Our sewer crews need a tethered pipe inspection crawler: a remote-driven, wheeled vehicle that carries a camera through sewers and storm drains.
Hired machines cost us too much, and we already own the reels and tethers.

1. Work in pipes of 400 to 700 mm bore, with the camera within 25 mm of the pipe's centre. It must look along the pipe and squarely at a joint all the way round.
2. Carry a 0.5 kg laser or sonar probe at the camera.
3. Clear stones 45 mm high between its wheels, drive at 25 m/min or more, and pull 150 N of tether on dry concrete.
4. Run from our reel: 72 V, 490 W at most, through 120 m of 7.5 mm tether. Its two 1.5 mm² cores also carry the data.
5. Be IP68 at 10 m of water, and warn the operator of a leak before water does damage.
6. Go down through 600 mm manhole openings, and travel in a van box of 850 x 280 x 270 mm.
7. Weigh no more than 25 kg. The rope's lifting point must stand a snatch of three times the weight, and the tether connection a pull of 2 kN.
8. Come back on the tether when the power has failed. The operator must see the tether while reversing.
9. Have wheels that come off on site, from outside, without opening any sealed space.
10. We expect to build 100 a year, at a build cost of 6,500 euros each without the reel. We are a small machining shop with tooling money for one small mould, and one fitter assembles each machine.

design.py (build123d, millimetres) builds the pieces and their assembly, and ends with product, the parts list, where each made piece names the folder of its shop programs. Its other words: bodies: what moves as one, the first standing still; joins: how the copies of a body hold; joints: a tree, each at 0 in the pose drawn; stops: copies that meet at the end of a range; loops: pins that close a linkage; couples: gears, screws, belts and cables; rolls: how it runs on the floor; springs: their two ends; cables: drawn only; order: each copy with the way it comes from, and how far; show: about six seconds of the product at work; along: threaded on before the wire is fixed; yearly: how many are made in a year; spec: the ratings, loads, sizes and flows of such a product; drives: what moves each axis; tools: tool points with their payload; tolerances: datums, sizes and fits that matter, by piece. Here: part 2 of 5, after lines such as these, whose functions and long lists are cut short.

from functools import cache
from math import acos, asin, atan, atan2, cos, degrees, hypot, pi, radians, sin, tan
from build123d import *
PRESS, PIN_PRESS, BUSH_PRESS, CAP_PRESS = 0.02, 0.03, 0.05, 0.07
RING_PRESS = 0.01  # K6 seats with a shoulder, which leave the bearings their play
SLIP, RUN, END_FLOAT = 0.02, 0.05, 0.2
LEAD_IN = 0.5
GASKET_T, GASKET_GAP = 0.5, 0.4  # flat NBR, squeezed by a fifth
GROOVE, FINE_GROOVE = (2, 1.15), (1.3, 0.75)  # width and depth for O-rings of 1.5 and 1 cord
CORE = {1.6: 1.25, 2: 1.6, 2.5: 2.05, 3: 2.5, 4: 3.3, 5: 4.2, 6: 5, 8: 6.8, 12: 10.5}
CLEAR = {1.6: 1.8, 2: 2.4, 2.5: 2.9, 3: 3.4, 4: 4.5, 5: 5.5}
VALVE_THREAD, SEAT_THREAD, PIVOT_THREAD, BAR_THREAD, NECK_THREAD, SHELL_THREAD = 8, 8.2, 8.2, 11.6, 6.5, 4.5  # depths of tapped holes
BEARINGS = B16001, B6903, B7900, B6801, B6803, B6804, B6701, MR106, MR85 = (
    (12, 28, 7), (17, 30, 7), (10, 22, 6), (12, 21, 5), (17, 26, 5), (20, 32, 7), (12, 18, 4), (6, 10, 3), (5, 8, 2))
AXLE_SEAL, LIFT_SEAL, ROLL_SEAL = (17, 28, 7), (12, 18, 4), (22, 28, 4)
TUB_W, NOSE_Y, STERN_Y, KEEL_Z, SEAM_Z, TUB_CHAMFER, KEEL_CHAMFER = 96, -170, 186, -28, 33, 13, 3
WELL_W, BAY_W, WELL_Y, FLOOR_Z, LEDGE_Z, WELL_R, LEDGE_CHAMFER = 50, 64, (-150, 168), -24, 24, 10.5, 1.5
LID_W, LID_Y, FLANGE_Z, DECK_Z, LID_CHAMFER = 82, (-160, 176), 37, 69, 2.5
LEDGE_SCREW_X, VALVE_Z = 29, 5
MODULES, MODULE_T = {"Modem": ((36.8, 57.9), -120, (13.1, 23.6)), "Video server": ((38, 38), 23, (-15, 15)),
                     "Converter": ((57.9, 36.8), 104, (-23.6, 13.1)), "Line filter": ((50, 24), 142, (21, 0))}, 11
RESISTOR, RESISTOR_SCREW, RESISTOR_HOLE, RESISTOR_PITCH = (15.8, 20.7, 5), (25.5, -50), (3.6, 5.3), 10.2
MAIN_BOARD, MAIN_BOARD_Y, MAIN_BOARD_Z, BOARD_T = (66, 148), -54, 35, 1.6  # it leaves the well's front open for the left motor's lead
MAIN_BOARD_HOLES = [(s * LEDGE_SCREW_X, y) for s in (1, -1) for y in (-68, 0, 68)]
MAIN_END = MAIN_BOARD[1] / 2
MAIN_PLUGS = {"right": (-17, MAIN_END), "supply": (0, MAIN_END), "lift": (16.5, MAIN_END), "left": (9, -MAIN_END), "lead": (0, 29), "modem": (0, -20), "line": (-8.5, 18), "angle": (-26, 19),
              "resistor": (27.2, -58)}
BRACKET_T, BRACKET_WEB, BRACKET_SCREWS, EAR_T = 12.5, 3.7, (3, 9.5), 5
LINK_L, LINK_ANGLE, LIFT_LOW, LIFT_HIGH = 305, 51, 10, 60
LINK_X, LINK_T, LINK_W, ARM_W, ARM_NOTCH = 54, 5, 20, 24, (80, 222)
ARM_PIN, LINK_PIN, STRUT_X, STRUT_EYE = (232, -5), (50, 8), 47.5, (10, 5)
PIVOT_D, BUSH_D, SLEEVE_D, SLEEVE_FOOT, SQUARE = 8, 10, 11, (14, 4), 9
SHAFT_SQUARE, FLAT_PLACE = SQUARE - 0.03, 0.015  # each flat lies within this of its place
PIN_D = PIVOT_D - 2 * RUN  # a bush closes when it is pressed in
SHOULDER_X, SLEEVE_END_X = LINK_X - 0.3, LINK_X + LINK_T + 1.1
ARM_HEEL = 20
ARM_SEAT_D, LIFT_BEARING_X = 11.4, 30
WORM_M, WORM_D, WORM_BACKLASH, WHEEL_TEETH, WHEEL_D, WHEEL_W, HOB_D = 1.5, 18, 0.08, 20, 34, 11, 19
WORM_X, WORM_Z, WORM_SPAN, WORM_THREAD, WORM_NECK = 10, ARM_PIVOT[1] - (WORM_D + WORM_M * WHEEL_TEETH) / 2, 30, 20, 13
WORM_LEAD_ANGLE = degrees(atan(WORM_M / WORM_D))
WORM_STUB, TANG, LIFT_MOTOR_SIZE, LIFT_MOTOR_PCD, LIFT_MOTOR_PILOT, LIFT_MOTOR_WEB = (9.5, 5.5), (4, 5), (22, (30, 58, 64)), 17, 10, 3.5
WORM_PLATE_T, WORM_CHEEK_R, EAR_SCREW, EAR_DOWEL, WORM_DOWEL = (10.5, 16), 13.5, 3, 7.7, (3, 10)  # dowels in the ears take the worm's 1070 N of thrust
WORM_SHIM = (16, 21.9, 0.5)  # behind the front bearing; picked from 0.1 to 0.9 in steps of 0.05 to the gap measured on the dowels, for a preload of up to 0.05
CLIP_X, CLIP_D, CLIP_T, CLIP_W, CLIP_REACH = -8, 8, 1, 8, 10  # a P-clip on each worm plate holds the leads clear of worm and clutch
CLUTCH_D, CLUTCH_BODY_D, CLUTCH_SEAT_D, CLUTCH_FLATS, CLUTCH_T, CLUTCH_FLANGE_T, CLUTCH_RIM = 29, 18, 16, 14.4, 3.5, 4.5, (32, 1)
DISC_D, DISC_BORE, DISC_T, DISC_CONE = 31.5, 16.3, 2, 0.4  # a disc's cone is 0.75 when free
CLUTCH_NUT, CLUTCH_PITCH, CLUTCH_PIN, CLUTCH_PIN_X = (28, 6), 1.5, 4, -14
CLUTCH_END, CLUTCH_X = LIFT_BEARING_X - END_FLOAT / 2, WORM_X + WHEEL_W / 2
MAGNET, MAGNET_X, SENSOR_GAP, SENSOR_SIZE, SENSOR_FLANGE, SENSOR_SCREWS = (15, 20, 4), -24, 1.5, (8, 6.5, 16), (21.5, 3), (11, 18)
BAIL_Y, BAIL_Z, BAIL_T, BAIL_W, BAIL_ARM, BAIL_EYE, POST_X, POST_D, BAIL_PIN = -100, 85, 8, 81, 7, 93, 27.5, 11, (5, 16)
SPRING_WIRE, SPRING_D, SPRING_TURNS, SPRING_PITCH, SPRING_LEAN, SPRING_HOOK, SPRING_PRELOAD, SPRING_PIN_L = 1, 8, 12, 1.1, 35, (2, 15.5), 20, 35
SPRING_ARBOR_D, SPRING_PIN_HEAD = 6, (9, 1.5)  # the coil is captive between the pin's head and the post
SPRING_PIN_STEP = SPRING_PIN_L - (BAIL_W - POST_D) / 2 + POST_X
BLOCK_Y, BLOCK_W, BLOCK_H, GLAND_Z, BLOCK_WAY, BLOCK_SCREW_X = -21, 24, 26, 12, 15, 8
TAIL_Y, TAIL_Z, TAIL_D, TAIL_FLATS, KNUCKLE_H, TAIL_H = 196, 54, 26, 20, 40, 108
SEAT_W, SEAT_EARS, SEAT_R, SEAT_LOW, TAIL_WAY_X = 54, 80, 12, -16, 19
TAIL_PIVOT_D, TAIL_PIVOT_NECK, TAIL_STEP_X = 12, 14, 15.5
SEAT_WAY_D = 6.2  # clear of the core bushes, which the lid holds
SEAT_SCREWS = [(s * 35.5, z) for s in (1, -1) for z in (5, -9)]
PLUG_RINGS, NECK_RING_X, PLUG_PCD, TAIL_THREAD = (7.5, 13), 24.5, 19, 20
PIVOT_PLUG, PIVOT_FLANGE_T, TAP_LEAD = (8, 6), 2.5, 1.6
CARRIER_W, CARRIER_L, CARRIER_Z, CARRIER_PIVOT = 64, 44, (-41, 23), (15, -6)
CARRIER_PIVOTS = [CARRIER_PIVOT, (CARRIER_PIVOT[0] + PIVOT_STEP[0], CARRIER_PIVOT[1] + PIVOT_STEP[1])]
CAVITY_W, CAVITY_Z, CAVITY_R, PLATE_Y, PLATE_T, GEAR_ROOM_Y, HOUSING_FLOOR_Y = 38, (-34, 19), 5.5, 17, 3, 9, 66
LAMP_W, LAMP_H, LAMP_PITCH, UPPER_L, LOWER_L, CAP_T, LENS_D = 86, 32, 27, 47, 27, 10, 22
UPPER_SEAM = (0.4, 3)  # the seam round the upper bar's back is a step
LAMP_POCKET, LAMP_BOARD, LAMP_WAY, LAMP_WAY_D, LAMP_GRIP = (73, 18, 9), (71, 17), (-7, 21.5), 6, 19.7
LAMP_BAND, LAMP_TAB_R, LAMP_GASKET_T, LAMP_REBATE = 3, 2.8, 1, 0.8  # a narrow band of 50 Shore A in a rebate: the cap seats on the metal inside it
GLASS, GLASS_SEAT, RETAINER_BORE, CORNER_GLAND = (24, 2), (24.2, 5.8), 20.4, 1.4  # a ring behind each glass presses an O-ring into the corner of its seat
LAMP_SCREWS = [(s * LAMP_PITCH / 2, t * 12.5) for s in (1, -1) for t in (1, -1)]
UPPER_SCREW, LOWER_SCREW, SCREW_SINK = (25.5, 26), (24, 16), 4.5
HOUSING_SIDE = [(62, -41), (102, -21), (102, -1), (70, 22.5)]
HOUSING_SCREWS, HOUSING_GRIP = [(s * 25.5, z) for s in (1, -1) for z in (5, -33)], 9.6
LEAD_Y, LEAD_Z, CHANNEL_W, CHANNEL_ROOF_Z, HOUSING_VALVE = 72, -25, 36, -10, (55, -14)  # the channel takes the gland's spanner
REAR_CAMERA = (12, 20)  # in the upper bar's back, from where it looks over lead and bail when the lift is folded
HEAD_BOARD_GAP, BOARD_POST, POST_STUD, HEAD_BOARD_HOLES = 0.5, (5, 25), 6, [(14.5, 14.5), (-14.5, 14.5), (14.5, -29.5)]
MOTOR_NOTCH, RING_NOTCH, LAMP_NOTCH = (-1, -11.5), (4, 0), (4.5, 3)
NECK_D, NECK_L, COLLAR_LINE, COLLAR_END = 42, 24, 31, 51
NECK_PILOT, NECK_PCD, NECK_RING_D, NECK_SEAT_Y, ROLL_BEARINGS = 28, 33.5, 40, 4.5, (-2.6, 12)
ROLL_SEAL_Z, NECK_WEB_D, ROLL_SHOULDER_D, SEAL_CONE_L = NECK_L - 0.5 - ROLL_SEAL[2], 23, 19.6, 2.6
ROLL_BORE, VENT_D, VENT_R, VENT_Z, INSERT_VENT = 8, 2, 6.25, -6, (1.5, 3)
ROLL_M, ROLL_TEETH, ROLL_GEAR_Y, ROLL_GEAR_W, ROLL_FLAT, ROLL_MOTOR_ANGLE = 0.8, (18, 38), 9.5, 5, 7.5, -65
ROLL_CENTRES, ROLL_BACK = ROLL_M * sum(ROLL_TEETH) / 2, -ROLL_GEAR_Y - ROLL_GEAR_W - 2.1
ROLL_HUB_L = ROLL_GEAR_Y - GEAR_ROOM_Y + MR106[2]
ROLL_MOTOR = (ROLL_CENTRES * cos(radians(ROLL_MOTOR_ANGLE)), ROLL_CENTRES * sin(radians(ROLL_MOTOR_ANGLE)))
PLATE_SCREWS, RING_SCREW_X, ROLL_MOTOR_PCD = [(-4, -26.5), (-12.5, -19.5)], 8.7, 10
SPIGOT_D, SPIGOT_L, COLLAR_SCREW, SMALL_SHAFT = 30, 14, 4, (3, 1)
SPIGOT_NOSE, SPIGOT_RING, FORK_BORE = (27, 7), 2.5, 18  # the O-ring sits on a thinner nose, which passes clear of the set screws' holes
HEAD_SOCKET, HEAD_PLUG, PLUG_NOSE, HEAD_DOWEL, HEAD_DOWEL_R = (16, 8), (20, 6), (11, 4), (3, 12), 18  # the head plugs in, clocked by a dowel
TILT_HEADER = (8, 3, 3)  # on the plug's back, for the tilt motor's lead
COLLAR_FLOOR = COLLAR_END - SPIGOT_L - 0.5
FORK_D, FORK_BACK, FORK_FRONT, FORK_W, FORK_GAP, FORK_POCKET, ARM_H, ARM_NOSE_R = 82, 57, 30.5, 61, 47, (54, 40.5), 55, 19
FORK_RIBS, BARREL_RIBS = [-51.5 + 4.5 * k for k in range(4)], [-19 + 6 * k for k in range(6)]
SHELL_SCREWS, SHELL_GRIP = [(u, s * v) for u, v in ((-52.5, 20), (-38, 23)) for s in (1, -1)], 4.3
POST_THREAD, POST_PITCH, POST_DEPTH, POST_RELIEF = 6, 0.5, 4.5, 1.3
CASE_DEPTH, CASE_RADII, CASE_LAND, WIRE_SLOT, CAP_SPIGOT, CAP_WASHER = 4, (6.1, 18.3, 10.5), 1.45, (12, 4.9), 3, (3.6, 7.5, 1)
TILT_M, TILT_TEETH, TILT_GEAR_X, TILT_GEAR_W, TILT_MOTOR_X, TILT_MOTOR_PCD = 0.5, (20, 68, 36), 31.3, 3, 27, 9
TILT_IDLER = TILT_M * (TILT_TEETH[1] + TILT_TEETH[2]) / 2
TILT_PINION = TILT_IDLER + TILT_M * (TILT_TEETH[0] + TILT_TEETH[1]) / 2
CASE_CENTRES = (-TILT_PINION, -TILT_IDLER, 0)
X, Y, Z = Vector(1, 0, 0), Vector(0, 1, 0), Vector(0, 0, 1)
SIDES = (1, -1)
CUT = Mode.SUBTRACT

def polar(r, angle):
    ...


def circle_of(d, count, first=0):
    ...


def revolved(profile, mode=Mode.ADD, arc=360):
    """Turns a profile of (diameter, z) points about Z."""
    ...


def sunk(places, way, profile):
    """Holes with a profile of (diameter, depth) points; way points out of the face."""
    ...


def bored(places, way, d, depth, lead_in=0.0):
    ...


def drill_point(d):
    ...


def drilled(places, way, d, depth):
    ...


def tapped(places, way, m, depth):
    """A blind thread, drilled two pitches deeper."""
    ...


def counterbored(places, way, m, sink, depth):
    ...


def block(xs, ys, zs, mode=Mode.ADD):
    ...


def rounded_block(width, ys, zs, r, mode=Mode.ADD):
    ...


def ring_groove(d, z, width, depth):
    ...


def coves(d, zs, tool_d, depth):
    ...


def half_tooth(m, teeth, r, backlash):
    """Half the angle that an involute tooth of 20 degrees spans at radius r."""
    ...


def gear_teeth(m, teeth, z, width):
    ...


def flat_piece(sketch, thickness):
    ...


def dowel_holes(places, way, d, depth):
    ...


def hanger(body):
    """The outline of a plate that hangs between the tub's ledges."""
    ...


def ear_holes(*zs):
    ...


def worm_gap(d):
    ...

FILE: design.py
def make_worm():
    half, span, lead = WORM_THREAD / 2, WORM_SPAN / 2, pi * WORM_M
    journal, tip, end = B7900[0], WORM_D + 2 * WORM_M, WORM_SPAN / 2 + B7900[2]
    stub, top = WORM_STUB[0], end + WORM_STUB[1]
    with BuildPart() as p:
        revolved([(0, -end), (journal - 1, -end), (journal, LEAD_IN - end), (journal, -span), (WORM_NECK, -span), (WORM_NECK, -half), (tip, -half), (tip, half),
                  (WORM_NECK, half), (WORM_NECK, span), (journal, span), (journal, end - LEAD_IN), (stub, end), (stub, top - 0.3), (stub - 0.6, top), (0, top)])
        with BuildSketch(Plane.XZ, mode=Mode.PRIVATE) as gap:
            root, out = WORM_D - 2.5 * WORM_M, tip + 0.4
            Polygon((root / 2, -worm_gap(root) / 2), (out / 2, -worm_gap(out) / 2), (out / 2, worm_gap(out) / 2), (root / 2, worm_gap(root) / 2), align=None)
        turn = sweep(gap.sketch, Edge.make_helix(lead, lead, WORM_D / 2), is_frenet=True, mode=Mode.PRIVATE)
        for k in range(-3, 3):
            add(Pos(0, 0, k * lead) * turn, mode=CUT)
        # the motor's tang floats in this slot, so that no thrust reaches the gearhead
        block((-(TANG[0] + RUN) / 2, (TANG[0] + RUN) / 2), (-stub, stub), (top - TANG[1], top), CUT)
    return p.part


def wheel_gap(z):
    """A tooth gap at z beside the middle plane, where the hob, which is a little larger than the worm, cuts less deep."""
    pitch_r, rise = WORM_M * WHEEL_TEETH / 2, hypot(HOB_D / 2, z) - HOB_D / 2
    twist, play = degrees(z * tan(radians(WORM_LEAD_ANGLE)) / pitch_r), WORM_BACKLASH - 2 * rise * tan(radians(20))
    root, out = pitch_r - 1.25 * WORM_M + rise, WHEEL_D / 2 + 0.3
    flank = lambda r, s: polar(r, twist + s * (180 / WHEEL_TEETH - half_tooth(WORM_M, WHEEL_TEETH, r, play)))
    with BuildSketch(Plane.XY.offset(z)) as gap:
        with BuildLine():
            for s in SIDES:
                ThreePointArc(flank(root, s), flank((root + out) / 2, s), flank(out, s))
            for r in (root, out):
                Line(flank(r, 1), flank(r, -1))
        make_face()
    return gap.sketch


def make_worm_wheel():
    half = WHEEL_W / 2
    sections = [wheel_gap(k * (half + 0.1) / 2) for k in range(-2, 3)]
    with BuildPart() as p:
        revolved([(CLUTCH_SEAT_D, -half), (WHEEL_D - 2, -half), (WHEEL_D, 1 - half), (WHEEL_D, half - 1), (WHEEL_D - 2, half), (CLUTCH_SEAT_D, half)])
        Torus((WORM_M * WHEEL_TEETH + WORM_D) / 2, WORM_D / 2 - WORM_M, mode=CUT)
        gap = loft(sections, mode=Mode.PRIVATE)
        with PolarLocations(0, WHEEL_TEETH, 180 / WHEEL_TEETH):
            add(gap, mode=CUT)
    return p.part


def make_clutch_hub():
    bore, seat, flange = B6801[0] + SLIP, CLUTCH_SEAT_D - SLIP, WORM_X - WHEEL_W / 2
    nose, shoulder = MAGNET[0] - 2 * RUN, MAGNET_X + MAGNET[2] / 2
    with BuildPart() as p:
        # its ends lie between the bearings' inner rings; M16 x 1.5 for the nut
        revolved([(bore + 0.6, -CLUTCH_END), (nose - 0.6, -CLUTCH_END), (nose, 0.3 - CLUTCH_END), (nose, shoulder), (CLUTCH_BODY_D, shoulder), (CLUTCH_BODY_D, flange - CLUTCH_FLANGE_T),
                  (CLUTCH_D, flange - CLUTCH_FLANGE_T), (CLUTCH_D, flange), (seat, flange), (seat, CLUTCH_END - 0.9), (seat - 1.8, CLUTCH_END), (bore + 0.6, CLUTCH_END),
                  (bore, CLUTCH_END - 0.3), (bore, 0.3 - CLUTCH_END)])
        for s in SIDES:
            block((s * CLUTCH_FLATS / 2, s * CLUTCH_D), (-CLUTCH_D, CLUTCH_D), (CLUTCH_X - 0.3, CLUTCH_END), CUT)
        bored([(CLUTCH_BODY_D / 2, 0, CLUTCH_PIN_X)], X, CLUTCH_PIN, CLUTCH_BODY_D)
    return p.part


def clutch_plate_bore():
    with BuildSketch() as bore:
        Circle((CLUTCH_SEAT_D + RUN) / 2)
        Rectangle(CLUTCH_FLATS + RUN, CLUTCH_D, mode=Mode.INTERSECT)
    return bore.sketch


def make_clutch_plate():
    rim_d, rim_t = CLUTCH_RIM
    with BuildPart() as p:
        # the rim carries the discs' outer edge, and its cone clears the worm
        revolved([(0, 0), (CLUTCH_D, 0), (rim_d, CLUTCH_T - rim_t), (rim_d, CLUTCH_T), (0, CLUTCH_T)])
        extrude(clutch_plate_bore(), CLUTCH_T, mode=CUT)
    return p.part


def make_disc_spring():
    return turned_unit([(DISC_BORE, 0), (DISC_D, DISC_CONE), (DISC_D, DISC_CONE + DISC_T), (DISC_BORE, DISC_T)])


def make_clutch_nut():
    d, t = CLUTCH_NUT
    with BuildPart() as p:
        revolved([(CLUTCH_SEAT_D, 0), (d - 5, 0), (d, 0.7), (d, t - 0.7), (d - 5, t), (CLUTCH_SEAT_D, t)])
        with PolarLocations(d / 2, 4):
            Box(4.6, 5, t, align=(Align.CENTER, Align.CENTER, Align.MIN), mode=CUT)
    return p.part


def make_lift_sensor():
    """Hangs under z = 0, and looks along Y from y = 0."""
    (width, depth, height), (length, thickness) = SENSOR_SIZE, SENSOR_FLANGE
    with BuildPart() as p:
        rounded_block(width, (-length, 0), (-thickness, 0), 1)
        rounded_block(width, (-depth, 0), (-height, 0), 1)
        bored([(0, -y, 0) for y in SENSOR_SCREWS], Z, CLEAR[3], thickness)
    return p.part


def make_cable_clip():
    """A P-clip: its loop lies along Y, and its two tabs lie on z = 0."""
    r = CLIP_D / 2 + CLIP_T
    with BuildPart() as p:
        with BuildSketch(Plane.XZ):
            with Locations((0, r)):
                Circle(r)
            Rectangle(CLIP_REACH + CLIP_W / 2, 2 * CLIP_T, align=(Align.MAX, Align.MIN))
            with Locations((0, r)):
                Circle(CLIP_D / 2, mode=CUT)
        extrude(amount=CLIP_W / 2, both=True)
        bored([(-CLIP_REACH, 0, 2 * CLIP_T)], Z, CLEAR[3], 2 * CLIP_T)
    return p.part


def worm_plate(thickness, way):
    """A hanger with the seat of a worm bearing in the face that looks along way."""
    with BuildSketch() as cheek:
        with Locations((WORM_X, WORM_Z)):
            Circle(WORM_CHEEK_R)
    behind = lambda depth: thickness - depth if way > 0 else depth
    face, top = (WORM_X, WORM_Z, behind(0)), LEDGE_Z + EAR_T
    with BuildPart() as p:
        extrude(hanger(cheek.sketch), thickness)
        bored([face], Z * way, B7900[1], B7900[2] + (WORM_SHIM[2] if way < 0 else 0), LEAD_IN)
        ear_holes(behind(EAR_SCREW))
        bored([(s * LEDGE_SCREW_X, top, behind(EAR_DOWEL)) for s in SIDES], Y, WORM_DOWEL[0] + SLIP, EAR_T + 2)
        tapped([(CLIP_X - CLIP_REACH, top, thickness / 2)], Y, 3, 7)
        if way < 0:
            bored([face], -Z, 16, thickness)
        else:
            bored([face], Z, 16, B7900[2] + 0.5)
            bored([face], Z, LIFT_MOTOR_PILOT + 0.1, thickness)
            web = thickness - B7900[2]
            counterbored([(WORM_X + x, WORM_Z + y, web) for x, y in circle_of(LIFT_MOTOR_PCD, 3, 90)], Z, 2, web - LIFT_MOTOR_WEB, web)
    return p.part


def make_worm_plate():
    return worm_plate(WORM_PLATE_T[0], -1)


def make_lift_motor_plate():
    return worm_plate(WORM_PLATE_T[1], 1)


def make_lift_shaft():
    end, journal = LINK_X + LINK_T - 0.2, B6801[0]
    half = [(journal, LINK_X - 0.8), (ARM_SEAT_D, LINK_X), (ARM_SEAT_D, end - LEAD_IN), (ARM_SEAT_D - 1, end), (0, end)]  # a cone leads the seal onto its track
    with BuildPart() as p:
        revolved([*((d, -z) for d, z in half[::-1]), *half])
        bored([(journal / 2, 0, CLUTCH_PIN_X)], X, CLUTCH_PIN, journal)
        for s in SIDES:
            with BuildSketch(Plane.XY.offset(s * LINK_X)):
                Circle(journal)
                Rectangle(SHAFT_SQUARE, SHAFT_SQUARE, mode=CUT)
            extrude(amount=s * LINK_T, mode=CUT)
            tapped([(0, 0, s * end)], Z * s, 5, 12)
    return p.part


def make_seal_cap():
    spigot, length = LID_W / 2 - LIFT_BEARING_X - B6801[2], LINK_X - 0.5 - LIFT_BEARING_X - B6801[2]
    seat, floor = B6801[1] + CAP_PRESS, length - LIFT_SEAL[2] - 0.5
    with BuildPart() as p:
        revolved([(18, 0), (seat - 0.6, 0), (seat, 0.6), (seat, spigot), (23, spigot), (23, length - 1), (21, length), (LIFT_SEAL[1] + 0.6, length), (LIFT_SEAL[1], length - 0.3),
                  (LIFT_SEAL[1], floor), (13, floor), (13, 0.5), (18, 0.5)])
        ring_groove(seat, spigot / 2, *GROOVE)
        ring_groove(23, spigot + 4, 2, 1.5)  # for a puller
    return p.part


def make_lift_arm():
    edge, low, (notch0, notch1) = ARM_W / 2, LINK_W / 2, ARM_NOTCH
    with BuildPart() as p:
        with BuildSketch() as outline:
            Polygon((-ARM_HEEL, -low), (notch0 - 6, -low), (notch0, 0), (notch1, 0), (notch1, -edge), (LINK_L + low, -edge), (LINK_L + low, edge), (-ARM_HEEL, edge), align=None)
            fillet(outline.vertices().group_by(Axis.X)[-1], 8)
            fillet([v for v in outline.vertices() if v.X < LINK_L], 2.5)
            Rectangle(SQUARE, SQUARE, mode=CUT)
        extrude(amount=LINK_T)
        bored([(LINK_L, 0, LINK_T)], Z, BUSH_D, LINK_T)
        bored([(*ARM_PIN, LINK_T)], Z, 4, LINK_T)
    return p.part


def make_lift_link():
    half = LINK_W / 2
    with BuildPart() as p:
        with BuildSketch() as outline:
            with Locations((LINK_L / 2, 0)):
                Rectangle(LINK_L + LINK_W, LINK_W)
            fillet(outline.vertices().group_by(Axis.X)[-1], 8)
            fillet(outline.vertices().group_by(Axis.X)[0], 2.5)
            with Locations(LINK_PIN):
                Circle(5.5)
            fillet([v for v in outline.vertices() if abs(v.X - LINK_PIN[0]) < 6 and abs(v.Y - half) < 0.01], 4)
        extrude(amount=LINK_T)
        bored([(0, 0, LINK_T), (LINK_L, 0, LINK_T)], Z, BUSH_D, LINK_T)
        bored([(*LINK_PIN, LINK_T)], Z, 4, LINK_T)
    return p.part


def make_pivot_bush():
    seat = BUSH_D + BUSH_PRESS
    with BuildPart() as p:
        revolved([(PIVOT_D + 0.6, 0), (seat - 0.4, 0), (seat, 0.6), (seat, LINK_T - 0.6), (seat - 0.3, LINK_T - 0.6), (seat - 0.3, LINK_T), (12, LINK_T), (12, LINK_T + 1), (PIVOT_D, LINK_T + 1), (PIVOT_D, 0.3)])
    return p.part


def sleeve(body_d, body_l, pin_d, pin_l, bore, foot=None):
    foot_d, foot_l = foot or (body_d, 0)
    flare = [(foot_d, foot_l), (body_d, foot_l + foot_d - body_d)] if foot else []
    with BuildPart() as p:
        revolved([(bore, 0), (foot_d - 0.6, 0), (foot_d, 0.3), *flare, (body_d, body_l), (pin_d, body_l), (pin_d, body_l + pin_l - 0.3), (pin_d - 0.6, body_l + pin_l), (bore, body_l + pin_l)])
    return p.part


def make_long_sleeve():
    return sleeve(SLEEVE_D, SHOULDER_X - CARRIER_W / 2, PIN_D, SLEEVE_END_X - SHOULDER_X, 5.1, SLEEVE_FOOT)


def make_short_sleeve():
    return sleeve(SLEEVE_D, SHOULDER_X - TUB_W / 2, PIN_D, SLEEVE_END_X - SHOULDER_X, 5.1)


def make_strut_sleeve():
    return sleeve(9, LINK_X - STRUT_X - STRUT_EYE[1] / 2 - 0.1, 6.5 - RUN, STRUT_EYE[1] + 0.2, 4.1)


def strut_half(profile):
    with BuildPart() as p:
        revolved(profile)
        Cylinder(STRUT_EYE[0] / 2, STRUT_EYE[1], rotation=(0, 90, 0))
        Cylinder(3.25, STRUT_EYE[1], rotation=(0, 90, 0), mode=CUT)
    return p.part


def make_strut_tube():
    return strut_half([(0, 4), (4, 4), (4, 9), (10, 10), (12, 12), (12, 114), (10, 115), (4.1, 115), (4.1, 52), (0, 52)])


def make_strut_rod():
    return strut_half([(0, 4), (4, 4), (4, 105), (0, 105)])


# ---------------------------------------------------------------- deck and tail

def make_bail():
    out, inside, end = BAIL_W / 2, BAIL_W / 2 - BAIL_ARM, -BAIL_T / 2
    with BuildPart() as p:
        with BuildSketch(Plane.XY.offset(-BAIL_T / 2)) as outline:
            half = [(10, BAIL_EYE - 17), (inside, 56), (inside, end), (out, end), (out, 60), (12, BAIL_EYE - 8)]
            Polygon(*half, *[(-x, y) for x, y in half[::-1]], align=None)
            with Locations((0, BAIL_EYE)):
                Circle(15)
            fillet([v for v in outline.vertices() if 0 < v.Y < BAIL_EYE - 1], 6)
            with Locations((0, BAIL_EYE)):
                Circle(8, mode=CUT)
        extrude(amount=BAIL_T)
        fillet(p.edges().filter_by(Axis.X).group_by(Axis.Y)[0], 3)
        bored([(out, 0, 0)], X, BAIL_PIN[0] + 0.1, BAIL_W)
    return p.part


def make_bail_post():
    pivot = BAIL_Z - DECK_Z
    with BuildPart() as p:
        Cylinder(POST_D / 2, pivot + 6, align=(Align.CENTER, Align.CENTER, Align.MIN))
        fillet(p.edges().group_by(Axis.Z)[-1], 3.5)
        tapped([(0, 0, 0)], -Z, 4, 8.2)
        bored([(POST_D / 2, 0, pivot)], X, BAIL_PIN[0] - PIN_PRESS, POST_D)
    return p.part


def make_long_bail_pin():
    """Pressed outward through its post up to the arbor's shoulder, by a drift through the other post. The bail turns on its nose."""
    (head_d, head_t), seat, nose = SPRING_PIN_HEAD, BAIL_PIN[0], BAIL_PIN[0] - RUN
    shoulder, step = SPRING_PIN_STEP - POST_D, SPRING_PIN_STEP
    with BuildPart() as p:
        revolved([(0, 0), (head_d - 1, 0), (head_d, 0.5), (head_d, head_t), (SPRING_ARBOR_D, head_t), (SPRING_ARBOR_D, shoulder), (seat, shoulder), (seat, step - LEAD_IN), (nose, step),
                  (nose, SPRING_PIN_L - LEAD_IN), (nose - 1, SPRING_PIN_L), (0, SPRING_PIN_L)])
    return p.part


def spring_legs():
    """The bail spring's legs lie in one line: its direction, where it touches the coil, and the lengths to the deck and to the hook."""
    r, lean, angle = SPRING_D / 2, radians(SPRING_LEAN), BAIL_ANGLE + SPRING_LEAN
    way, touch = Vector(*polar(1, angle)), Vector(*polar(r, angle - 90))
    return way, touch, (BAIL_Z - DECK_Z + touch.Y - SPRING_WIRE / 2 * way.X) / way.Y, ((BAIL_T + SPRING_WIRE) / 2 + r * cos(lean)) / sin(lean)


def spring_tips():
    way, touch, to_deck, to_hook = spring_legs()
    return touch - way * to_deck, touch + way * to_hook + Z * (SPRING_TURNS * SPRING_PITCH + sum(SPRING_HOOK))


def make_bail_spring():
    """Z is the pin's axis and X points aft."""
    (way, touch, to_deck, to_hook), (foot, hook) = spring_legs(), spring_tips()
    length, r = SPRING_TURNS * SPRING_PITCH, SPRING_WIRE / 2
    with BuildPart() as p:
        revolved([(SPRING_D - SPRING_WIRE, -r), (SPRING_D + SPRING_WIRE, -r), (SPRING_D + SPRING_WIRE, length + r), (SPRING_D - SPRING_WIRE, length + r)])
        for points in ([touch, foot], [touch + Z * length, touch + way * to_hook + Z * length, hook]):
            with BuildLine() as leg:
                FilletPolyline(*points, radius=SPRING_HOOK[0]) if len(points) > 2 else Line(*points)
            with BuildSketch(Plane(points[0], z_dir=way)):
                Circle(r - 0.01)
            sweep(path=leg.line)
    return p.part


def make_gland_block():
    with BuildPart() as p:
        rounded_block(BLOCK_W, (0, BLOCK_W), (0, BLOCK_H), 2)
        sunk([(0, 0, GLAND_Z)], -Y, [(12, 0), (12, 8.5), (CORE[12], 8.5), (CORE[12], BLOCK_WAY + 2), (0, BLOCK_WAY + 2 + drill_point(CORE[12]))])
        drilled([(0, BLOCK_WAY, 0)], -Z, 9, GLAND_Z)
        tapped([(s * BLOCK_SCREW_X, BLOCK_WAY, 0) for s in SIDES], -Z, 3, 7.5)
    return p.part


def make_block_gasket():
    with BuildSketch() as plan:
        with Locations((0, BLOCK_W / 2)):
            RectangleRounded(BLOCK_W, BLOCK_W, 2)
        with Locations((0, BLOCK_WAY)):
            Circle(4.5, mode=CUT)
            with GridLocations(2 * BLOCK_SCREW_X, 0, 2, 1):
                Circle(CLEAR[3] / 2, mode=CUT)
    return flat_piece(plan.sketch, GASKET_T)


def make_tail_seat():
    front, web = LID_Y[1] - TAIL_Y, -TAIL_D / 2
    with BuildPart() as p:
        block((-SEAT_W / 2, SEAT_W / 2), (front, SEAT_R), (SEAT_LOW, SEAT_R))
        fillet(p.edges().filter_by(Axis.X).group_by(Axis.Y)[-1].sort_by(Axis.Z)[-1], SEAT_R)
        block((-SEAT_EARS / 2, SEAT_EARS / 2), (front, web), (SEAT_LOW, SEAT_R))
        # the web stops the tail upright, the floor stops it level
        with BuildSketch(Plane.XZ.offset(-web)):
            with Locations((0, web + 20)):
                RectangleRounded(TAIL_FLATS + 0.4, 40, 5.5)
        extrude(amount=web - SEAT_R, mode=CUT)
        for s in SIDES:
            bored([(s * SEAT_W / 2, 0, 0)], X * s, TAIL_PIVOT_NECK, SEAT_W / 2 - TAIL_STEP_X, LEAD_IN)
            bored([(s * TAIL_STEP_X, 0, 0)], X * s, TAIL_PIVOT_D, TAIL_STEP_X, LEAD_IN)
            tapped([(s * SEAT_W / 2, y, z) for y, z in circle_of(PLUG_PCD, 3)], X * s, 2, 4.2)
        sunk([(s * TAIL_WAY_X, front, 0) for s in SIDES], -Y, [(10, 0), (10, GROOVE[1]), (SEAT_WAY_D, GROOVE[1]), (SEAT_WAY_D, -front)])
        bored([(x, front, z) for x, z in SEAT_SCREWS], -Y, CLEAR[4], web - front)
    return p.part


def knuckle_blank():
    heel, top = 0.3, KNUCKLE_H
    with BuildPart() as p:
        revolved([(0, heel), (TAIL_D, heel), (TAIL_D, top - 0.5), (TAIL_D - 1, top), (0, top)])
        with Locations((0, 0, heel)):
            Sphere(TAIL_D / 2, arc_size2=0, align=(Align.CENTER, Align.CENTER, Align.MAX))
        # M20 x 1 for the sleeve, and the seat of the tether socket
        sunk([(0, 0, top)], Z, [(21.6, 0), (21, 0.3), (21, 2), (TAIL_THREAD, 2), (TAIL_THREAD, 9), (20.4, 9), (20.4, 11), (12, 11), (12, top - 16), (9, top - 16), (9, top), (0, top + drill_point(9))])
    return p.part


def make_tail_knuckle():
    r = TAIL_D / 2
    with BuildPart() as p:
        add(knuckle_blank())
        for s in SIDES:
            block((s * TAIL_FLATS / 2, s * TAIL_D), (-r, r), (-r, r + 2), CUT)
            bored([(s * TAIL_FLATS / 2, 0, 0)], X * s, TAIL_PIVOT_D, TAIL_FLATS / 2, LEAD_IN)
    return p.part


def make_tail_pivot():
    pin, neck, step, face = TAIL_PIVOT_D - RUN, TAIL_PIVOT_NECK - RUN, TAIL_STEP_X + END_FLOAT, SEAT_W / 2
    top, (plug, thread) = face + PIVOT_FLANGE_T, PIVOT_PLUG
    with BuildPart() as p:
        revolved([(plug - 1, 5), (pin - 0.6, 5), (pin, 5.5), (pin, step), (neck - 0.4, step), (neck, step + 0.2), (neck, face), (2 * SEAT_R, face), (2 * SEAT_R, top - 0.5), (2 * SEAT_R - 1, top),
                  (plug, top), (plug, top - thread - TAP_LEAD), (plug - 1, top - thread - TAP_LEAD)])
        for z in PLUG_RINGS:
            ring_groove(pin, z, *GROOVE)
        ring_groove(neck, NECK_RING_X, *GROOVE)
        bored([(-neck / 2, 0, TAIL_WAY_X)], -X, 6, neck / 2)
        bored([(x, y, top) for x, y in circle_of(PLUG_PCD, 3)], Z, CLEAR[2], PIVOT_FLANGE_T)
    return p.part


def make_pivot_plug():
    (d, length), head = PIVOT_PLUG, 2.2
    with BuildPart() as p:
        revolved([(0, -length), (d - 1.2, -length), (d, 0.6 - length), (d, 0), (12, 0), (12, head - 0.5), (11, head), (0, head)])
        with BuildSketch(Plane.XY.offset(head)):
            RegularPolygon(2, 6, major_radius=False)
        extrude(amount=-4, mode=CUT)
    return p.part


def make_tail_sleeve():
    foot, top = KNUCKLE_H, TAIL_H
    with BuildPart() as p:
        revolved([(13, foot - 8), (18.6, foot - 8), (TAIL_THREAD, foot - 7.3), (TAIL_THREAD, foot - 2), (18.6, foot - 2), (18.6, foot), (23.5, foot), (23.5, foot + 23), (22, foot + 24), (22, top - 1), (20, top),
                  (14, top), (14, top - 14), (10, top - 14), (10, foot + 30), (13, foot + 30)])
        for k in range(4):
            ring_groove(23.5, foot + 4.5 + 5 * k, 2, 0.4)
    return p.part


def turned_unit(profile):
    with BuildPart() as p:
        revolved(profile)
    return p.part


def hexagon_unit(profile, across, zs):
    with BuildPart() as p:
        revolved(profile)
        with BuildSketch(Plane.XY.offset(zs[0])):
            RegularPolygon(across / 2, 6, major_radius=False)
            Circle(min(d for d, z in profile) / 2 + 1, mode=CUT)
        extrude(amount=zs[1] - zs[0])
    return p.part


def cable_bush(d, length, flange=0):
    """A nylon lining for a cable way, with its flange under z = 0."""
    rim = [(d - 1.5, -1), (d + 2 * flange, -1), (d + 2 * flange, 0)] if flange else [(d - 1.5, 0)]
    return turned_unit([*rim, (d, 0), (d, length), (d - 1.5, length)])


def make_gland():
    return hexagon_unit([(6.5, -8), (12, -8), (12, 5.5), (16.7, 5.5), (16.7, 16), (15.9, 17.1), (12, 22), (6.5, 22)], 15, (0, 3.5))


def make_fill_valve():
    return hexagon_unit([(0, -7), (8, -7), (8, 4), (9, 4), (9, 12), (8, 13), (0, 13)], 11, (0, 4))


def module(name):
    (width, length), at, (x, y) = MODULES[name]
    with BuildPart() as p:
        rounded_block(width, (-length / 2, length / 2), (-MODULE_T, 0), 2)
        bored([(s * x, s * y, 0) for s in SIDES], Z, CLEAR[3], MODULE_T)
    return p.part


def make_braking_resistor():
    (width, length, thickness), (hole, end) = RESISTOR, RESISTOR_HOLE
    with BuildPart() as p:
        rounded_block(width, (end - length, end), (-thickness, 0), 0.5)
        bored([(0, 0, 0)], Z, hole, thickness)
    return p.part


# ---------------------------------------------------------------- carrier and lamps

def cavity(y0, y1):
    with BuildSketch(Plane.XZ.offset(-y0), mode=Mode.PRIVATE) as window:
        with Locations((0, sum(CAVITY_Z) / 2)):
            RectangleRounded(CAVITY_W, CAVITY_Z[1] - CAVITY_Z[0], CAVITY_R)
    extrude(window.sketch, y0 - y1, mode=CUT)


def neck_screws():
    return circle_of(NECK_PCD, 3, 30)


def make_carrier():
    half, (low, top) = CARRIER_W / 2, CARRIER_Z
    with BuildPart() as p:
        block((-half, half), (0, CARRIER_L), CARRIER_Z)
        # room for the roll drive
        cavity(PLATE_Y, CARRIER_L)
        bored([(0, PLATE_Y, 0)], Y, 35, PLATE_Y - GEAR_ROOM_Y)
        bored([(ROLL_MOTOR[0], PLATE_Y, ROLL_MOTOR[1])], Y, 18, PLATE_Y - GEAR_ROOM_Y)
        sunk([(ROLL_MOTOR[0], GEAR_ROOM_Y, ROLL_MOTOR[1])], Y, [(MR106[1] - RING_PRESS, 0), (MR106[1] - RING_PRESS, MR106[2]), (MR106[1] - 2, MR106[2]), (MR106[1] - 2, MR106[2] + 0.5)])
        bored([(0, 0, 0)], -Y, NECK_PILOT, -ROLL_BEARINGS[0], 0.3)
        with BuildSketch(Plane.XZ):
            Circle((NECK_RING_D + FINE_GROOVE[0]) / 2)
            Circle((NECK_RING_D - FINE_GROOVE[0]) / 2, mode=CUT)
        extrude(amount=-FINE_GROOVE[1], mode=CUT)
        bored([(0, 0, 0)], -Y, 23, GEAR_ROOM_Y)
        counterbored([(x, PLATE_Y, z) for x, z in neck_screws()], Y, 3, PLATE_Y - NECK_SEAT_Y, PLATE_Y)
        tapped([(x, PLATE_Y, z) for x, z in PLATE_SCREWS], Y, 3, 6)
        tapped([(-x, PLATE_Y, z) for x, z in HEAD_BOARD_HOLES], Y, 2.5, POST_STUD + 1)
        tapped([(x, CARRIER_L, z) for x, z in HOUSING_SCREWS], Y, 3, 7)
        for s in SIDES:
            tapped([(s * half, y, z) for y, z in CARRIER_PIVOTS], X * s, 5, PIVOT_THREAD)
        counterbored([(s * UPPER_SCREW[0], UPPER_SCREW[1], low) for s in SIDES], -Z, 4, SCREW_SINK, top - low)
        drilled([(s * UPPER_SCREW[0], UPPER_SCREW[1], top) for s in SIDES], Z, CLEAR[5], (top - low) / 2)
        tapped([(s * LOWER_SCREW[0], LOWER_SCREW[1], low) for s in SIDES], -Z, 4, 8.6)
        for z, way, wall in ((top, Z, top - CAVITY_Z[1]), (low, -Z, CAVITY_Z[0] - low)):
            sunk([(*LAMP_WAY, z)], way, [(LAMP_WAY_D + 3, 0), (LAMP_WAY_D + 3, GROOVE[1]), (LAMP_WAY_D, GROOVE[1]), (LAMP_WAY_D, wall)])
    return p.part


def make_rear_housing():
    half, front, back = CARRIER_W / 2, CARRIER_L + GASKET_GAP, HOUSING_SIDE[1][0]
    with BuildPart() as p:
        with BuildSketch(Plane.YZ):
            Polygon((front, HOUSING_SIDE[0][1]), *HOUSING_SIDE, (front, HOUSING_SIDE[-1][1]), align=None)
        extrude(amount=half, both=True)
        sides = p.faces().filter_by(Plane.YZ).edges()
        chamfer([e for e in sides if e.center().Y > front + 1], 2)
        # room for the plugs and their leads' loops, and the channel of the head lead
        cavity(front, HOUSING_FLOOR_Y)
        with BuildSketch(Plane.XZ.offset(-LEAD_Y)):
            with Locations((0, CHANNEL_ROOF_Z)):
                RectangleRounded(CHANNEL_W, 50, 7.5, align=(Align.CENTER, Align.MAX))
        extrude(amount=LEAD_Y - back, mode=CUT)
        bored([(0, LEAD_Y, LEAD_Z)], Y, 12, LEAD_Y - HOUSING_FLOOR_Y)
        counterbored([(x, back, z) for x, z in HOUSING_SCREWS], Y, 3, back - front - HOUSING_GRIP, back - front)
        bored([(half, *HOUSING_VALVE)], X, 8, half - CAVITY_W / 2)
    return p.part


def make_housing_gasket():
    with BuildSketch() as plan:
        with Locations((0, sum(CARRIER_Z) / 2)):
            RectangleRounded(CARRIER_W - 1, CARRIER_Z[1] - CARRIER_Z[0] - 1, 2)
        with Locations((0, sum(CAVITY_Z) / 2)):
            RectangleRounded(CAVITY_W, CAVITY_Z[1] - CAVITY_Z[0], CAVITY_R, mode=CUT)
        with Locations(*HOUSING_SCREWS):
            Circle(CLEAR[3] / 2, mode=CUT)
    return flat_piece(plan.sketch, GASKET_T)


def lamps():
    return [(k * LAMP_PITCH, 0) for k in (-1, 0, 1)]


def lamp_board_screws():
    return [(s * LAMP_PITCH / 2, 0) for s in SIDES]


def lamp_land(gap):
    """What the lamp gasket leaves free, less gap all round."""
    with BuildSketch() as land:
        SlotOverall(LAMP_W - 2 * (LAMP_BAND + gap), LAMP_H - 2 * (LAMP_BAND + gap))
        with Locations(*LAMP_SCREWS):
            Circle(LAMP_TAB_R + gap, mode=CUT)
    return land.sketch

def lamp_bar(length, toward):
    """toward: the side, along Y, on which the carrier lies."""
    seat, way = toward * LAMP_H / 2, Y * toward
    with BuildPart() as p:
        with BuildSketch(Plane.XY.offset(-LAMP_REBATE)):
            SlotOverall(LAMP_W, LAMP_H)
        extrude(amount=LAMP_REBATE - length)
        extrude(lamp_land(0.2), -LAMP_REBATE)
        if toward < 0:
            with BuildSketch(Plane.XY.offset(-length)):
                SlotOverall(LAMP_W + 2, LAMP_H + 2)
                SlotOverall(LAMP_W - 2 * UPPER_SEAM[0], LAMP_H - 2 * UPPER_SEAM[0], mode=CUT)
            extrude(amount=UPPER_SEAM[1], mode=CUT)
        chamfer(p.edges().group_by(Axis.Z)[0], 1)
        with BuildSketch():
            SlotOverall(*LAMP_POCKET[:2])
        extrude(amount=-LAMP_POCKET[2], mode=CUT)
        tapped([(x, y, -LAMP_POCKET[2]) for x, y in lamp_board_screws()], Z, 2, 5.2)
        counterbored([(x, y, -length) for x, y in LAMP_SCREWS], -Z, 2.5, length - LAMP_GRIP, length)
        bored([(LAMP_WAY[0], seat, -LAMP_WAY[1])], way, LAMP_WAY_D, LAMP_H / 2)
        if toward < 0:
            sunk([(LAMP_WAY[0], 0, -length)], -Z, [(REAR_CAMERA[0], 0), REAR_CAMERA, (LAMP_WAY_D + 0.5, REAR_CAMERA[1]), (LAMP_WAY_D + 0.5, length)])
            tapped([(s * UPPER_SCREW[0], seat, -UPPER_SCREW[1]) for s in SIDES], way, 4, BAR_THREAD)
        else:
            drilled([(LAMP_WAY[0], 0, 0)], Z, LAMP_WAY_D + 0.5, LAMP_WAY[1] + 2)
            counterbored([(s * LOWER_SCREW[0], -seat, -LOWER_SCREW[1]) for s in SIDES], -way, 4, SCREW_SINK, LAMP_H)
    return p.part


def make_upper_lamp_bar():
    return lamp_bar(UPPER_L, -1)


def make_lower_lamp_bar():
    return lamp_bar(LOWER_L, 1)


def make_lamp_cap():
    with BuildPart() as p:
        with BuildSketch():
            SlotOverall(LAMP_W, LAMP_H)
        extrude(amount=CAP_T)
        chamfer(p.edges().group_by(Axis.Z)[-1], 1)
        bored([(x, y, CAP_T) for x, y in lamps()], Z, LENS_D, CAP_T, LEAD_IN)
        bored([(x, y, 0) for x, y in lamps()], -Z, *GLASS_SEAT, 0.3)
        tapped([(x, y, 0) for x, y in LAMP_SCREWS], -Z, 2.5, 6)
    return p.part


def make_glass_retainer():
    d, top = GLASS_SEAT[0] - 0.1, GLASS_SEAT[1] - GLASS[1] - RUN
    leg = CORNER_GLAND - 0.1
    return turned_unit([(RETAINER_BORE, 0), (d, 0), (d, top - leg), (d - 2 * leg, top), (RETAINER_BORE, top)])


def make_rear_camera():
    d, length = REAR_CAMERA
    return turned_unit([(0, -length), (d - 0.1, -length), (d - 0.1, 0), (8, 0), (7, -1), (0, -1)])


def make_lamp_gasket():
    with BuildSketch() as plan:
        SlotOverall(LAMP_W, LAMP_H)
        add(lamp_land(0), mode=CUT)
        with Locations(*LAMP_SCREWS):
            Circle(CLEAR[2.5] / 2, mode=CUT)
    return flat_piece(plan.sketch, LAMP_GASKET_T)


def make_lamp_board():
    with BuildSketch() as plan:
        SlotOverall(*LAMP_BOARD)
        with Locations(*lamp_board_screws()):
            Circle(1.1, mode=CUT)
        with Locations((LAMP_WAY[0], 0)):
            Circle(2.3, mode=CUT)  # passes the lead's plug
    return flat_piece(plan.sketch, BOARD_T)


def make_head_board():
    side, low, top = CAVITY_W / 2 - HEAD_BOARD_GAP, CAVITY_Z[0] + HEAD_BOARD_GAP, CAVITY_Z[1] - HEAD_BOARD_GAP
    (u, v), (slot, slot_top), (notch, notch_depth) = MOTOR_NOTCH, RING_NOTCH, LAMP_NOTCH
    with BuildSketch() as plan:
        # a corner is left out for the roll motor, with a slot to the slip ring's lead; a notch passes the upper bar's leads
        Polygon((u, low), (side, low), (side, top), (-side, top), (-side, v), (u - slot, v), (u - slot, slot_top), (u, slot_top), align=None)
        fillet([c for c in plan.vertices() if abs(c.X) == side and c.Y != v], CAVITY_R - HEAD_BOARD_GAP)
        with Locations((-LAMP_WAY[0], top)):
            Rectangle(notch, 2 * notch_depth, mode=CUT)
        fillet([c for c in plan.vertices() if min(abs(c.Y - level) for level in (slot_top, top - notch_depth)) < 0.01], 1)
        with Locations(*HEAD_BOARD_HOLES):
            Circle(1.35, mode=CUT)
    return flat_piece(plan.sketch, BOARD_T)


def make_board_post():
    across, length = BOARD_POST
    with BuildPart() as p:
        with BuildSketch():
            RegularPolygon(across / 2, 6, major_radius=False)
        extrude(amount=length)
        revolved([(0, -POST_STUD), (2, -POST_STUD), (2.5, 0.25 - POST_STUD), (2.5, 0), (0, 0)])
        bored([(0, 0, length)], Z, 2.5, POST_STUD)
    return p.part


def make_main_board():
    with BuildSketch() as plan:
        RectangleRounded(*MAIN_BOARD, 3)
        with Locations(*MAIN_BOARD_HOLES):
            Circle(1.6, mode=CUT)
        with Locations(*[(MAIN_PLUGS[name][0], s * (MAIN_END - 4.7)) for s, name in zip(SIDES, ("right", "left"))]):
            Circle(1.5, mode=CUT)  # the pegs of Micro-Fit 3.0 headers
    return flat_piece(plan.sketch, BOARD_T)


# ---------------------------------------------------------------- roll axis

def make_neck():
    pilot, back, shoulder, seat = NECK_PILOT - RUN, ROLL_BEARINGS[0] + 0.2, ROLL_BEARINGS[1] + B6803[2], ROLL_SEAL[1]
    with BuildPart() as p:
        revolved([(B6803[1] + 0.4, back), (pilot - 0.6, back), (pilot, back + 0.3), (pilot, 0), (NECK_D, 0), (NECK_D, NECK_L - 0.5), (NECK_D - 1, NECK_L), (seat + LEAD_IN, NECK_L),
                  (seat, NECK_L - LEAD_IN), (seat, ROLL_SEAL_Z), (NECK_WEB_D, ROLL_SEAL_Z), (NECK_WEB_D, shoulder), (B6803[1], shoulder), (B6803[1], back + 0.3)])
        tapped([(x, y, 0) for x, y in neck_screws()], -Z, 3, NECK_THREAD)
    return p.part


def make_bearing_spacer():
    length, d = ROLL_BEARINGS[1] - ROLL_BEARINGS[0] - B6803[2], B6803[1] - 0.1
    return turned_unit([(23, 0), (d - 0.6, 0), (d, 0.3), (d, length - 0.3), (d - 0.6, length), (23, length)])


def make_roll_shaft():
    clip, back, shoulder, collar = -ROLL_GEAR_Y - ROLL_GEAR_W, ROLL_BACK, ROLL_BEARINGS[1] + B6803[2], NECK_L + 0.5
    journal, nose, step, socket = B6803[0], SPIGOT_NOSE[0], COLLAR_END - SPIGOT_L + SPIGOT_NOSE[1] - END_FLOAT, COLLAR_FLOOR - HEAD_SOCKET[1]
    with BuildPart() as p:
        revolved([(ROLL_BORE, back), (journal - 0.6, back), (journal, back + 0.3), (journal, shoulder), (ROLL_SHOULDER_D, shoulder), (ROLL_SEAL[0], shoulder + SEAL_CONE_L), (ROLL_SEAL[0], collar),
                  (NECK_D - 1, collar), (NECK_D, collar + 0.5), (NECK_D, COLLAR_END - 0.5), (NECK_D - 1, COLLAR_END), (SPIGOT_D + 1, COLLAR_END), (SPIGOT_D, COLLAR_END - LEAD_IN), (SPIGOT_D, step),
                  (nose + 1.2, step), (nose, step - 1.2), (nose, COLLAR_FLOOR), (HEAD_SOCKET[0], COLLAR_FLOOR), (HEAD_SOCKET[0], socket), (ROLL_BORE, socket)])
        ring_groove(journal, clip - 0.55, 1.1, 0.4)  # DIN 471
        ring_groove(NECK_D, COLLAR_LINE, 0.6, 0.4)
        block((ROLL_FLAT, journal), (-journal, journal), (back, ROLL_BEARINGS[0]), CUT)
        for way in (X, -Y):
            bored([way * NECK_D / 2 + Z * (COLLAR_END - COLLAR_SCREW)], way, 4, NECK_D / 2)
        dowel_holes([(0, HEAD_DOWEL_R, COLLAR_END)], Z, HEAD_DOWEL[0] - PRESS, HEAD_DOWEL[1] / 2)
        drilled([(-VENT_R, 0, back)], -Z, VENT_D, VENT_Z + VENT_D - back)
        bored([(-journal / 2, 0, VENT_Z)], -X, VENT_D + 0.5, journal / 2)
    return p.part


def open_cavities(z, depth):
    bored([(s * INSERT_VENT[1], 0, z) for s in SIDES], Z, INSERT_VENT[0], depth)


def make_head_socket():
    (d, length), (mouth, depth) = HEAD_SOCKET, PLUG_NOSE
    with BuildPart() as p:
        revolved([(0, -length), (d - 0.1, -length), (d - 0.1, 0), (mouth + 1, 0), (mouth, -LEAD_IN), (mouth, -depth), (0, -depth)])
        open_cavities(0, length)
    return p.part


def make_head_plug():
    (d, length), (nose, depth), (width, thickness, height) = HEAD_PLUG, PLUG_NOSE, TILT_HEADER
    with BuildPart() as p:
        revolved([(0, -depth), (nose - 0.8, -depth), (nose - 0.2, 0.3 - depth), (nose - 0.2, 0), (d - 0.1, 0), (d - 0.1, length), (0, length)])
        open_cavities(length, length + depth)
        with Locations((0, 0, length)):
            Box(thickness, width, height, align=(Align.CENTER, Align.CENTER, Align.MIN))
    return p.part


def flatted_bore(d, flat):
    with BuildSketch() as bore:
        Circle(d / 2 + SLIP)
        with Locations((flat + SLIP, 0)):
            Rectangle(d, d + 1, align=(Align.MIN, Align.CENTER), mode=CUT)
    return bore.sketch


def make_roll_gear():
    length = ROLL_GEAR_Y + ROLL_GEAR_W + ROLL_BEARINGS[0]
    with BuildPart() as p:
        gear_teeth(ROLL_M, ROLL_TEETH[1], 0, ROLL_GEAR_W)
        Cylinder(10.25, length, align=(Align.CENTER, Align.CENTER, Align.MIN))
        extrude(flatted_bore(B6803[0], ROLL_FLAT), length, mode=CUT)
    return p.part


def pinion(m, teeth, width, hub_d, hub_l):
    """Its hub runs in a bearing of its own, which takes the tooth force off the gearhead."""
    end = width + hub_l
    with BuildPart() as p:
        gear_teeth(m, teeth, 0, width)
        revolved([(0, width), (hub_d, width), (hub_d, end - 0.3), (hub_d - 0.6, end), (0, end)])
        extrude(flatted_bore(*SMALL_SHAFT), end, mode=CUT)
    return p.part


def make_roll_pinion():
    return pinion(ROLL_M, ROLL_TEETH[0], ROLL_GEAR_W, MR106[0], ROLL_HUB_L)


def roll_motor_screws():
    return [(ROLL_MOTOR[0] + x, ROLL_MOTOR[1] + y) for x, y in circle_of(ROLL_MOTOR_PCD, 2)]


def make_roll_plate():
    side, low, top = CAVITY_W / 2 - 0.2, CAVITY_Z[0] + 3.5, 12
    with BuildPart() as p:
        with BuildSketch() as outline:
            Polygon((-side, -21), (-8, low), (side, low), (side, 0), (8, top), (-8, top), (-side, 0), align=None)
            fillet(outline.vertices(), 4)
        extrude(amount=PLATE_T)
        bored([(0, 0, PLATE_T)], Z, 12.5, PLATE_T)
        bored([(*ROLL_MOTOR, PLATE_T)], Z, 5.1, PLATE_T)
        bored([(x, y, PLATE_T) for x, y in roll_motor_screws()], Z, CLEAR[2], PLATE_T)
        bored([(x, y, PLATE_T) for x, y in PLATE_SCREWS], Z, CLEAR[3], PLATE_T)
        bored([(s * RING_SCREW_X, 0, PLATE_T) for s in SIDES], Z, 2, PLATE_T)
    return p.part


def make_slip_ring():
    with BuildPart() as p:
        revolved([(0, -20), (12.4, -20), (12.4, -1.5), (22, -1.5), (22, 0), (12.4, 0), (12.4, 2.5), (8, 2.5), (8, -6.1), (0, -6.1)])
        bored([(s * RING_SCREW_X, 0, 0) for s in SIDES], Z, 2.2, 1.5)
    return p.part


# ---------------------------------------------------------------- head

def arm_plan(back):
    """The side of a fork arm: X is forward, with the tilt axis at the origin."""
    corner = (-FORK_FRONT, ARM_H / 2)
    touch = degrees(atan2(corner[1], corner[0]) - acos(ARM_NOSE_R / hypot(*corner)))
    with BuildSketch() as plan:
        with BuildLine():
            Polyline(polar(ARM_NOSE_R, touch), corner, (-back, corner[1]), (-back, -corner[1]), (corner[0], -corner[1]), polar(ARM_NOSE_R, -touch))
            ThreePointArc(polar(ARM_NOSE_R, -touch), (ARM_NOSE_R, 0), polar(ARM_NOSE_R, touch))
        make_face()
    return plan.sketch


def fork_blank():
    spigot, nose, end = SPIGOT_D - RUN, SPIGOT_NOSE[0] - RUN, -FORK_BACK - SPIGOT_L
    step, plug = end + SPIGOT_NOSE[1], end + HEAD_PLUG[1]
    with BuildPart() as p:
        revolved([(HEAD_PLUG[0], end), (nose - 1, end), (nose, end + LEAD_IN), (nose, step), (spigot - 0.6, step), (spigot, step + 0.3), (spigot, -FORK_BACK), (FORK_D - 5, -FORK_BACK),
                  (FORK_D, 2.5 - FORK_BACK), (FORK_D, ARM_NOSE_R), (0, ARM_NOSE_R), (0, -TILT_PINION), (FORK_BORE, -TILT_PINION), (FORK_BORE, plug), (HEAD_PLUG[0], plug)])
        ring_groove(nose, end + SPIGOT_RING, *GROOVE)
        ring_groove(spigot, -FORK_BACK - COLLAR_SCREW, 4.2, 0.7)
        coves(FORK_D, FORK_RIBS, 3, 1)
    return p.part


def make_fork():
    side = Plane((0, 0, 0), x_dir=Z, z_dir=-X)
    with BuildPart() as p:
        add(fork_blank())
        with BuildSketch(side) as keep:
            add(arm_plan(FORK_BACK))
            with Locations((-FORK_FRONT, 0)):
                Rectangle(FORK_BACK, FORK_D + 20, align=(Align.MAX, Align.CENTER))
            fillet([v for v in keep.vertices() if abs(v.X + FORK_FRONT) < 0.01 and abs(v.Y) < ARM_H / 2 + 1], 7.5)
        extrude(amount=FORK_W / 2, both=True, mode=Mode.INTERSECT)
        block((-FORK_GAP / 2, FORK_GAP / 2), (-FORK_D, FORK_D), (-FORK_FRONT, FORK_D), CUT)
        rounded_block(FORK_GAP, (-FORK_POCKET[0] / 2, FORK_POCKET[0] / 2), (-FORK_POCKET[1], -FORK_FRONT), 10.5, CUT)
        # bearing seats, O-ring glands and the tilt motor's bore
        for s in SIDES:
            face, way = s * FORK_W / 2, X * s
            sunk([(face, 0, 0)], way, [(B6701[1] + 0.6, 0), (B6701[1] - RING_PRESS, 0.3), (B6701[1] - RING_PRESS, B6701[2]), (14.5, B6701[2]), (14.5, B6701[2] + 2), (12.2, B6701[2] + 2), (12.2, (FORK_W - FORK_GAP) / 2)])
            core, thread = POST_THREAD - POST_PITCH, POST_DEPTH + POST_PITCH
            sunk([(face, 0, -TILT_IDLER)], way, [(POST_THREAD, 0), (POST_THREAD, thread), (core, thread), (core, thread + 0.8)])
            tapped([(face, v, u) for u, v in SHELL_SCREWS], way, 2.5, SHELL_THREAD)
        drilled([(0, HEAD_DOWEL_R, -FORK_BACK)], -Z, HEAD_DOWEL[0] + 0.1, HEAD_DOWEL[1] / 2 + 1)
        bored([(FORK_W / 2, 0, -TILT_PINION)], X, 12.2, FORK_W / 2 + TILT_MOTOR_X)
        wall = FORK_W / 2 - TILT_MOTOR_X
        bored([(-FORK_W / 2, 0, -TILT_PINION)], -X, 4.1, wall)
        counterbored([(-FORK_W / 2, s * TILT_MOTOR_PCD / 2, -TILT_PINION) for s in SIDES], -X, 1.6, 1.7, wall)
    return p.part


def shell_plan():
    with BuildSketch() as plan:
        add(arm_plan(FORK_BACK))
        fillet([v for v in plan.vertices() if abs(v.X + FORK_FRONT) < 0.01], 40)
    return plan.sketch


def gear_case():
    with BuildSketch() as case:
        for u, r in zip(CASE_CENTRES, CASE_RADII):
            with Locations((u, 0)):
                Circle(r)
        fillet([v for v in case.vertices() if abs(v.Y) > 1], 2)
    return case.sketch


def case_cord_path(grow=0.0):
    """A taut loop round the three circles of the gear case."""
    leans = [degrees(acos((CASE_RADII[k] - CASE_RADII[k + 1]) / (CASE_CENTRES[k + 1] - CASE_CENTRES[k]))) for k in (0, 1)]
    on = lambda k, angle: Vector(*polar(CASE_RADII[k] + CASE_LAND + grow, angle)) + X * CASE_CENTRES[k]
    with BuildSketch() as path:
        with BuildLine():
            ThreePointArc(on(0, leans[0]), on(0, 180), on(0, -leans[0]))
            ThreePointArc(on(2, leans[1]), on(2, 0), on(2, -leans[1]))
            for s in SIDES:
                Line(on(0, s * leans[0]), on(1, s * leans[0]))
                ThreePointArc(on(1, s * leans[0]), on(1, s * 90), on(1, s * leans[1]))
                Line(on(1, s * leans[1]), on(2, s * leans[1]))
        make_face()
    return path.sketch
